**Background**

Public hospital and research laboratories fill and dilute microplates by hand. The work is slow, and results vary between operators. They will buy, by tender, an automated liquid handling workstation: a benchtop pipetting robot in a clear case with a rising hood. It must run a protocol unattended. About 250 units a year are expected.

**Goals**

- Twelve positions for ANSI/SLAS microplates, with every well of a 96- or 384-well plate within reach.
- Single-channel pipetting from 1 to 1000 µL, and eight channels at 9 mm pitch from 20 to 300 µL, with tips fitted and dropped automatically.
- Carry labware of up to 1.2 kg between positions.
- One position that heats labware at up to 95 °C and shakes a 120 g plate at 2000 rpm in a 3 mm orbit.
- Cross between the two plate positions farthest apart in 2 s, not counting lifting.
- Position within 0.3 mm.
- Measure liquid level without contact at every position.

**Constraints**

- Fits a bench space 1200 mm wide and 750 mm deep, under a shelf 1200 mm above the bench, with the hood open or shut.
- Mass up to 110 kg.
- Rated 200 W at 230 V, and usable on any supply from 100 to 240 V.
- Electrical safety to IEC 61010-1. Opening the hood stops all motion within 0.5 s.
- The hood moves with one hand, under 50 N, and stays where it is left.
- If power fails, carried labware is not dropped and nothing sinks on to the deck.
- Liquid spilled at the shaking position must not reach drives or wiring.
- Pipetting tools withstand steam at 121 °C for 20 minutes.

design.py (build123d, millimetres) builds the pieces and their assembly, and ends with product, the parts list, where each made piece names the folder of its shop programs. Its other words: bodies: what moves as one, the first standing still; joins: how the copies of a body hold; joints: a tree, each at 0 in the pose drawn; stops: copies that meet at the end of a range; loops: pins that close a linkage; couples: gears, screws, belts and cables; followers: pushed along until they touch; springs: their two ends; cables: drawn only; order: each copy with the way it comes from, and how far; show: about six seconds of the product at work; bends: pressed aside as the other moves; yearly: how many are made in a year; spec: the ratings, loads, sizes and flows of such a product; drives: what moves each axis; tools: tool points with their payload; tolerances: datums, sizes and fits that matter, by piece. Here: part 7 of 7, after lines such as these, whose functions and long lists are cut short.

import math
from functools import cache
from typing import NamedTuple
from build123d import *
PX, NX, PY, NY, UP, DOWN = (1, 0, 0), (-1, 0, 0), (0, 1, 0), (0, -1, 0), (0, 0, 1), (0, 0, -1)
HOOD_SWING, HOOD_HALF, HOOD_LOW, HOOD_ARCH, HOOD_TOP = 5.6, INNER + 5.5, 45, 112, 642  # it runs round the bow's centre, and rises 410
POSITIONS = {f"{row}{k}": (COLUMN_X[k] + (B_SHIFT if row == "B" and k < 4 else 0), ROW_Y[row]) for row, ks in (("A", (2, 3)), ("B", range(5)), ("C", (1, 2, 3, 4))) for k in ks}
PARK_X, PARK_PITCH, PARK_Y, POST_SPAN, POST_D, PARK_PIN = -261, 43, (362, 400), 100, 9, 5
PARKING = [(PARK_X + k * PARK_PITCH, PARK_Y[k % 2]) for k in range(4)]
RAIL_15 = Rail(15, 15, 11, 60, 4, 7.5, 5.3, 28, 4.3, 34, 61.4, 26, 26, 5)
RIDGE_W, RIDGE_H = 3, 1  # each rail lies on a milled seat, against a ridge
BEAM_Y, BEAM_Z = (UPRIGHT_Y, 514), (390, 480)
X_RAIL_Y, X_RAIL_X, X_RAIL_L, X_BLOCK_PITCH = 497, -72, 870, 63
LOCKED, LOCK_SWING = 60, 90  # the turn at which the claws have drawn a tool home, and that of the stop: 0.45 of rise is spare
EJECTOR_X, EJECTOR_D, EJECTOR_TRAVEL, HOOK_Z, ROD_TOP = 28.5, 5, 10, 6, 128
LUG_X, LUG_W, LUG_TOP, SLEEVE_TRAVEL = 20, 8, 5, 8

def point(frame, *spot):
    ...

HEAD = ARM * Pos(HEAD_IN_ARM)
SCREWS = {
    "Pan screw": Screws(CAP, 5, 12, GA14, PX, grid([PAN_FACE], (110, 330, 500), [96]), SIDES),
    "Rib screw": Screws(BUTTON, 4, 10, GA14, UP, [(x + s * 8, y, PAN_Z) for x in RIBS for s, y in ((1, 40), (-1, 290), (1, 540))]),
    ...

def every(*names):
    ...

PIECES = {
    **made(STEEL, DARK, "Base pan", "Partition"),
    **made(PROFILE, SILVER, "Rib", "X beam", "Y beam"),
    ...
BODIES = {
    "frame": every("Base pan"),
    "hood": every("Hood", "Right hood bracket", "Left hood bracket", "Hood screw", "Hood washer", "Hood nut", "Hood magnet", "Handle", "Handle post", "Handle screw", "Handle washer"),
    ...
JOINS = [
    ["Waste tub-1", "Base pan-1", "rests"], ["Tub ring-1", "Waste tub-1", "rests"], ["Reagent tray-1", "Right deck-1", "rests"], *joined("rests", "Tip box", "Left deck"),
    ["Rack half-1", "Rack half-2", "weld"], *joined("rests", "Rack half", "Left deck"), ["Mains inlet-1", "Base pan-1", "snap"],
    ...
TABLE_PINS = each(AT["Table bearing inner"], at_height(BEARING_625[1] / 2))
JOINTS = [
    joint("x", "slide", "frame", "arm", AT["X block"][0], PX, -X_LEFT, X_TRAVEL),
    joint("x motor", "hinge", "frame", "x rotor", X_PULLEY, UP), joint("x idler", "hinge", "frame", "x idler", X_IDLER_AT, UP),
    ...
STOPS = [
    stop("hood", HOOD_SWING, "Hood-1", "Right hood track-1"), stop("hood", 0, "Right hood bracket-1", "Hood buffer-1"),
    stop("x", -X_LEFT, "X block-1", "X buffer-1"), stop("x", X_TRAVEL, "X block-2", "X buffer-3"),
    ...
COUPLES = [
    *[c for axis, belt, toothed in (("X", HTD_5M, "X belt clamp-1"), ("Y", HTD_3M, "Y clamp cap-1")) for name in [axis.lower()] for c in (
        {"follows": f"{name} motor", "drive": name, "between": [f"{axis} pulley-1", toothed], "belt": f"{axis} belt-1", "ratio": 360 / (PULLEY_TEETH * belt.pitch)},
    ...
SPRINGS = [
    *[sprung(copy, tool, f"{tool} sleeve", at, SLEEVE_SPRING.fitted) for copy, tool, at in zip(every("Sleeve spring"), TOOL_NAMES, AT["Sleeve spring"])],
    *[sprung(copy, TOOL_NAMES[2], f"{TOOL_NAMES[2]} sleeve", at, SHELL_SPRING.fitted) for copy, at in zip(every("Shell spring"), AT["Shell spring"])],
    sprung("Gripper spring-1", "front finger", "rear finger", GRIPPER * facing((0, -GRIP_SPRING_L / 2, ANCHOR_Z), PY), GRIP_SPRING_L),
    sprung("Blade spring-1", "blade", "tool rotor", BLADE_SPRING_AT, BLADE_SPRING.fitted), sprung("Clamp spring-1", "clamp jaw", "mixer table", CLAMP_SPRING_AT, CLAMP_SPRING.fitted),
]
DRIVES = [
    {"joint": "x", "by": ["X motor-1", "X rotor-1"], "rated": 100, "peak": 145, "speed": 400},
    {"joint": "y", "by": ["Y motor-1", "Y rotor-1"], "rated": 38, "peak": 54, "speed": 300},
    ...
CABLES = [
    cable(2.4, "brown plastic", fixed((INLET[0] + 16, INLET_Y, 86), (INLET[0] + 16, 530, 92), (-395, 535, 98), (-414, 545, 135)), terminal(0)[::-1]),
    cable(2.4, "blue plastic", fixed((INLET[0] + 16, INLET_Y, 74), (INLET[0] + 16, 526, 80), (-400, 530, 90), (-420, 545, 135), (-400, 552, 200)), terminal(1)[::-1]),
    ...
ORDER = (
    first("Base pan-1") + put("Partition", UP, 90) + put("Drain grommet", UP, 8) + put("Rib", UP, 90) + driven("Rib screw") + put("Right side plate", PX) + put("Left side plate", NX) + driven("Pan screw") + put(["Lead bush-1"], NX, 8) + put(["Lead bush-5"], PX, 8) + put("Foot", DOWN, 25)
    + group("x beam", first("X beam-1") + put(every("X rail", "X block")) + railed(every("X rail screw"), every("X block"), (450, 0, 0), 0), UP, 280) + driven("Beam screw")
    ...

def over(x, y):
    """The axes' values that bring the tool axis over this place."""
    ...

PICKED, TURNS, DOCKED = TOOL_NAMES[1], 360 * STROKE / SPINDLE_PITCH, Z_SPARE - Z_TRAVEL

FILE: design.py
SHOW = [
    {"move": {"hood": HOOD_SWING}, "seconds": 0.8},
    {"move": {**over(*POSITIONS["C4"]), "z": -60}, "seconds": 1.2},
    {"move": {**over(*PARKING[1]), "z": 0}, "seconds": 1.2},
    {"move": {"z": DOCKED}, "seconds": 0.6},
    {"move": {"lock": LOCKED}, "seconds": 0.3},
    {"move": {"z": DOCKED + PARK_PIN, PICKED: PARK_PIN}, "seconds": 0.4},
    {"move": {"tool drive": TURNS, f"{PICKED} spindle": TURNS}, "seconds": 0.5},
    {"move": {"tool drive": 0, f"{PICKED} spindle": 0}, "seconds": 0.5},
    {"move": {"ejector": -EJECTOR_TRAVEL, f"{PICKED} sleeve": -SLEEVE_TRAVEL}, "seconds": 0.25},
    {"move": {"ejector": 0, f"{PICKED} sleeve": 0}, "seconds": 0.25},
    {"move": {"z": DOCKED, PICKED: 0}, "seconds": 0.4},
    {"move": {"lock": 0}, "seconds": 0.3},
    {"move": {"z": 0}, "seconds": 0.6},
    {"move": {"clamp opener": EJECTOR_TRAVEL}, "seconds": 0.3},
    {"move": {"clamp opener": 0}, "seconds": 0.3},
    {"move": {"mixer": 1440}, "seconds": 0.8, "steady": True},
]

# The beam's holes for the X rail are drilled and tapped from one zero, in the set-up that mills its seat and ridge, which are their datums.
X_SEAT_POSITION = 0.2
TOLERANCES = {"X beam": {"datums": [(0, X_RAIL_Y, BEAM_Z[1]), (0, X_RAIL_Y + RAIL_15.w / 2, BEAM_Z[1] + RIDGE_H / 2)],
                         "features": [{"at": (x, y, BEAM_Z[1] - 3), "d": RAIL_15.screw, "position": X_SEAT_POSITION} for x, y, _ in SCREWS["X rail screw"].spots]}}

product = {
    "name": "Benchtop pipetting robot",
    "yearly": 250,
    "pieces": PIECES,
    "bodies": BODIES,
    "joins": JOINS,
    "joints": JOINTS,
    "stops": STOPS,
    "loops": [{"between": ["mixer table", f"idler crank {k + 1}"], "at": point(at, 0, 0, 0), "axis": UP} for k, at in enumerate(TABLE_PINS[1:])],
    "couples": COUPLES,
    "bends": [[leaf, board] for leaf in every("Reader leaf") for board in every("Chip board")],
    "followers": [{"joint": name, "between": [f"Gripper lever-{k + 1}", "Gripper plug-1"], "toward": -1} for k, name in enumerate(("rear finger", "front finger"))]
    + [{"joint": "module clamp", "between": ["Clamp slide-1", "Opener pin-1"], "toward": -1}],
    "springs": SPRINGS,
    "drives": DRIVES,
    "tools": [{"on": "Socket-1", "at": point(HEAD, 0, 0, 0), "payload_kg": 1.2}],
    "cables": CABLES,
    "order": ORDER,
    "show": SHOW,
    "tolerances": TOLERANCES,
    "spec": {"size": [1070, None, None], "grams": 85000, "volts": 230, "watts": 200, "hot": {"Module heater-1": 95}},
}
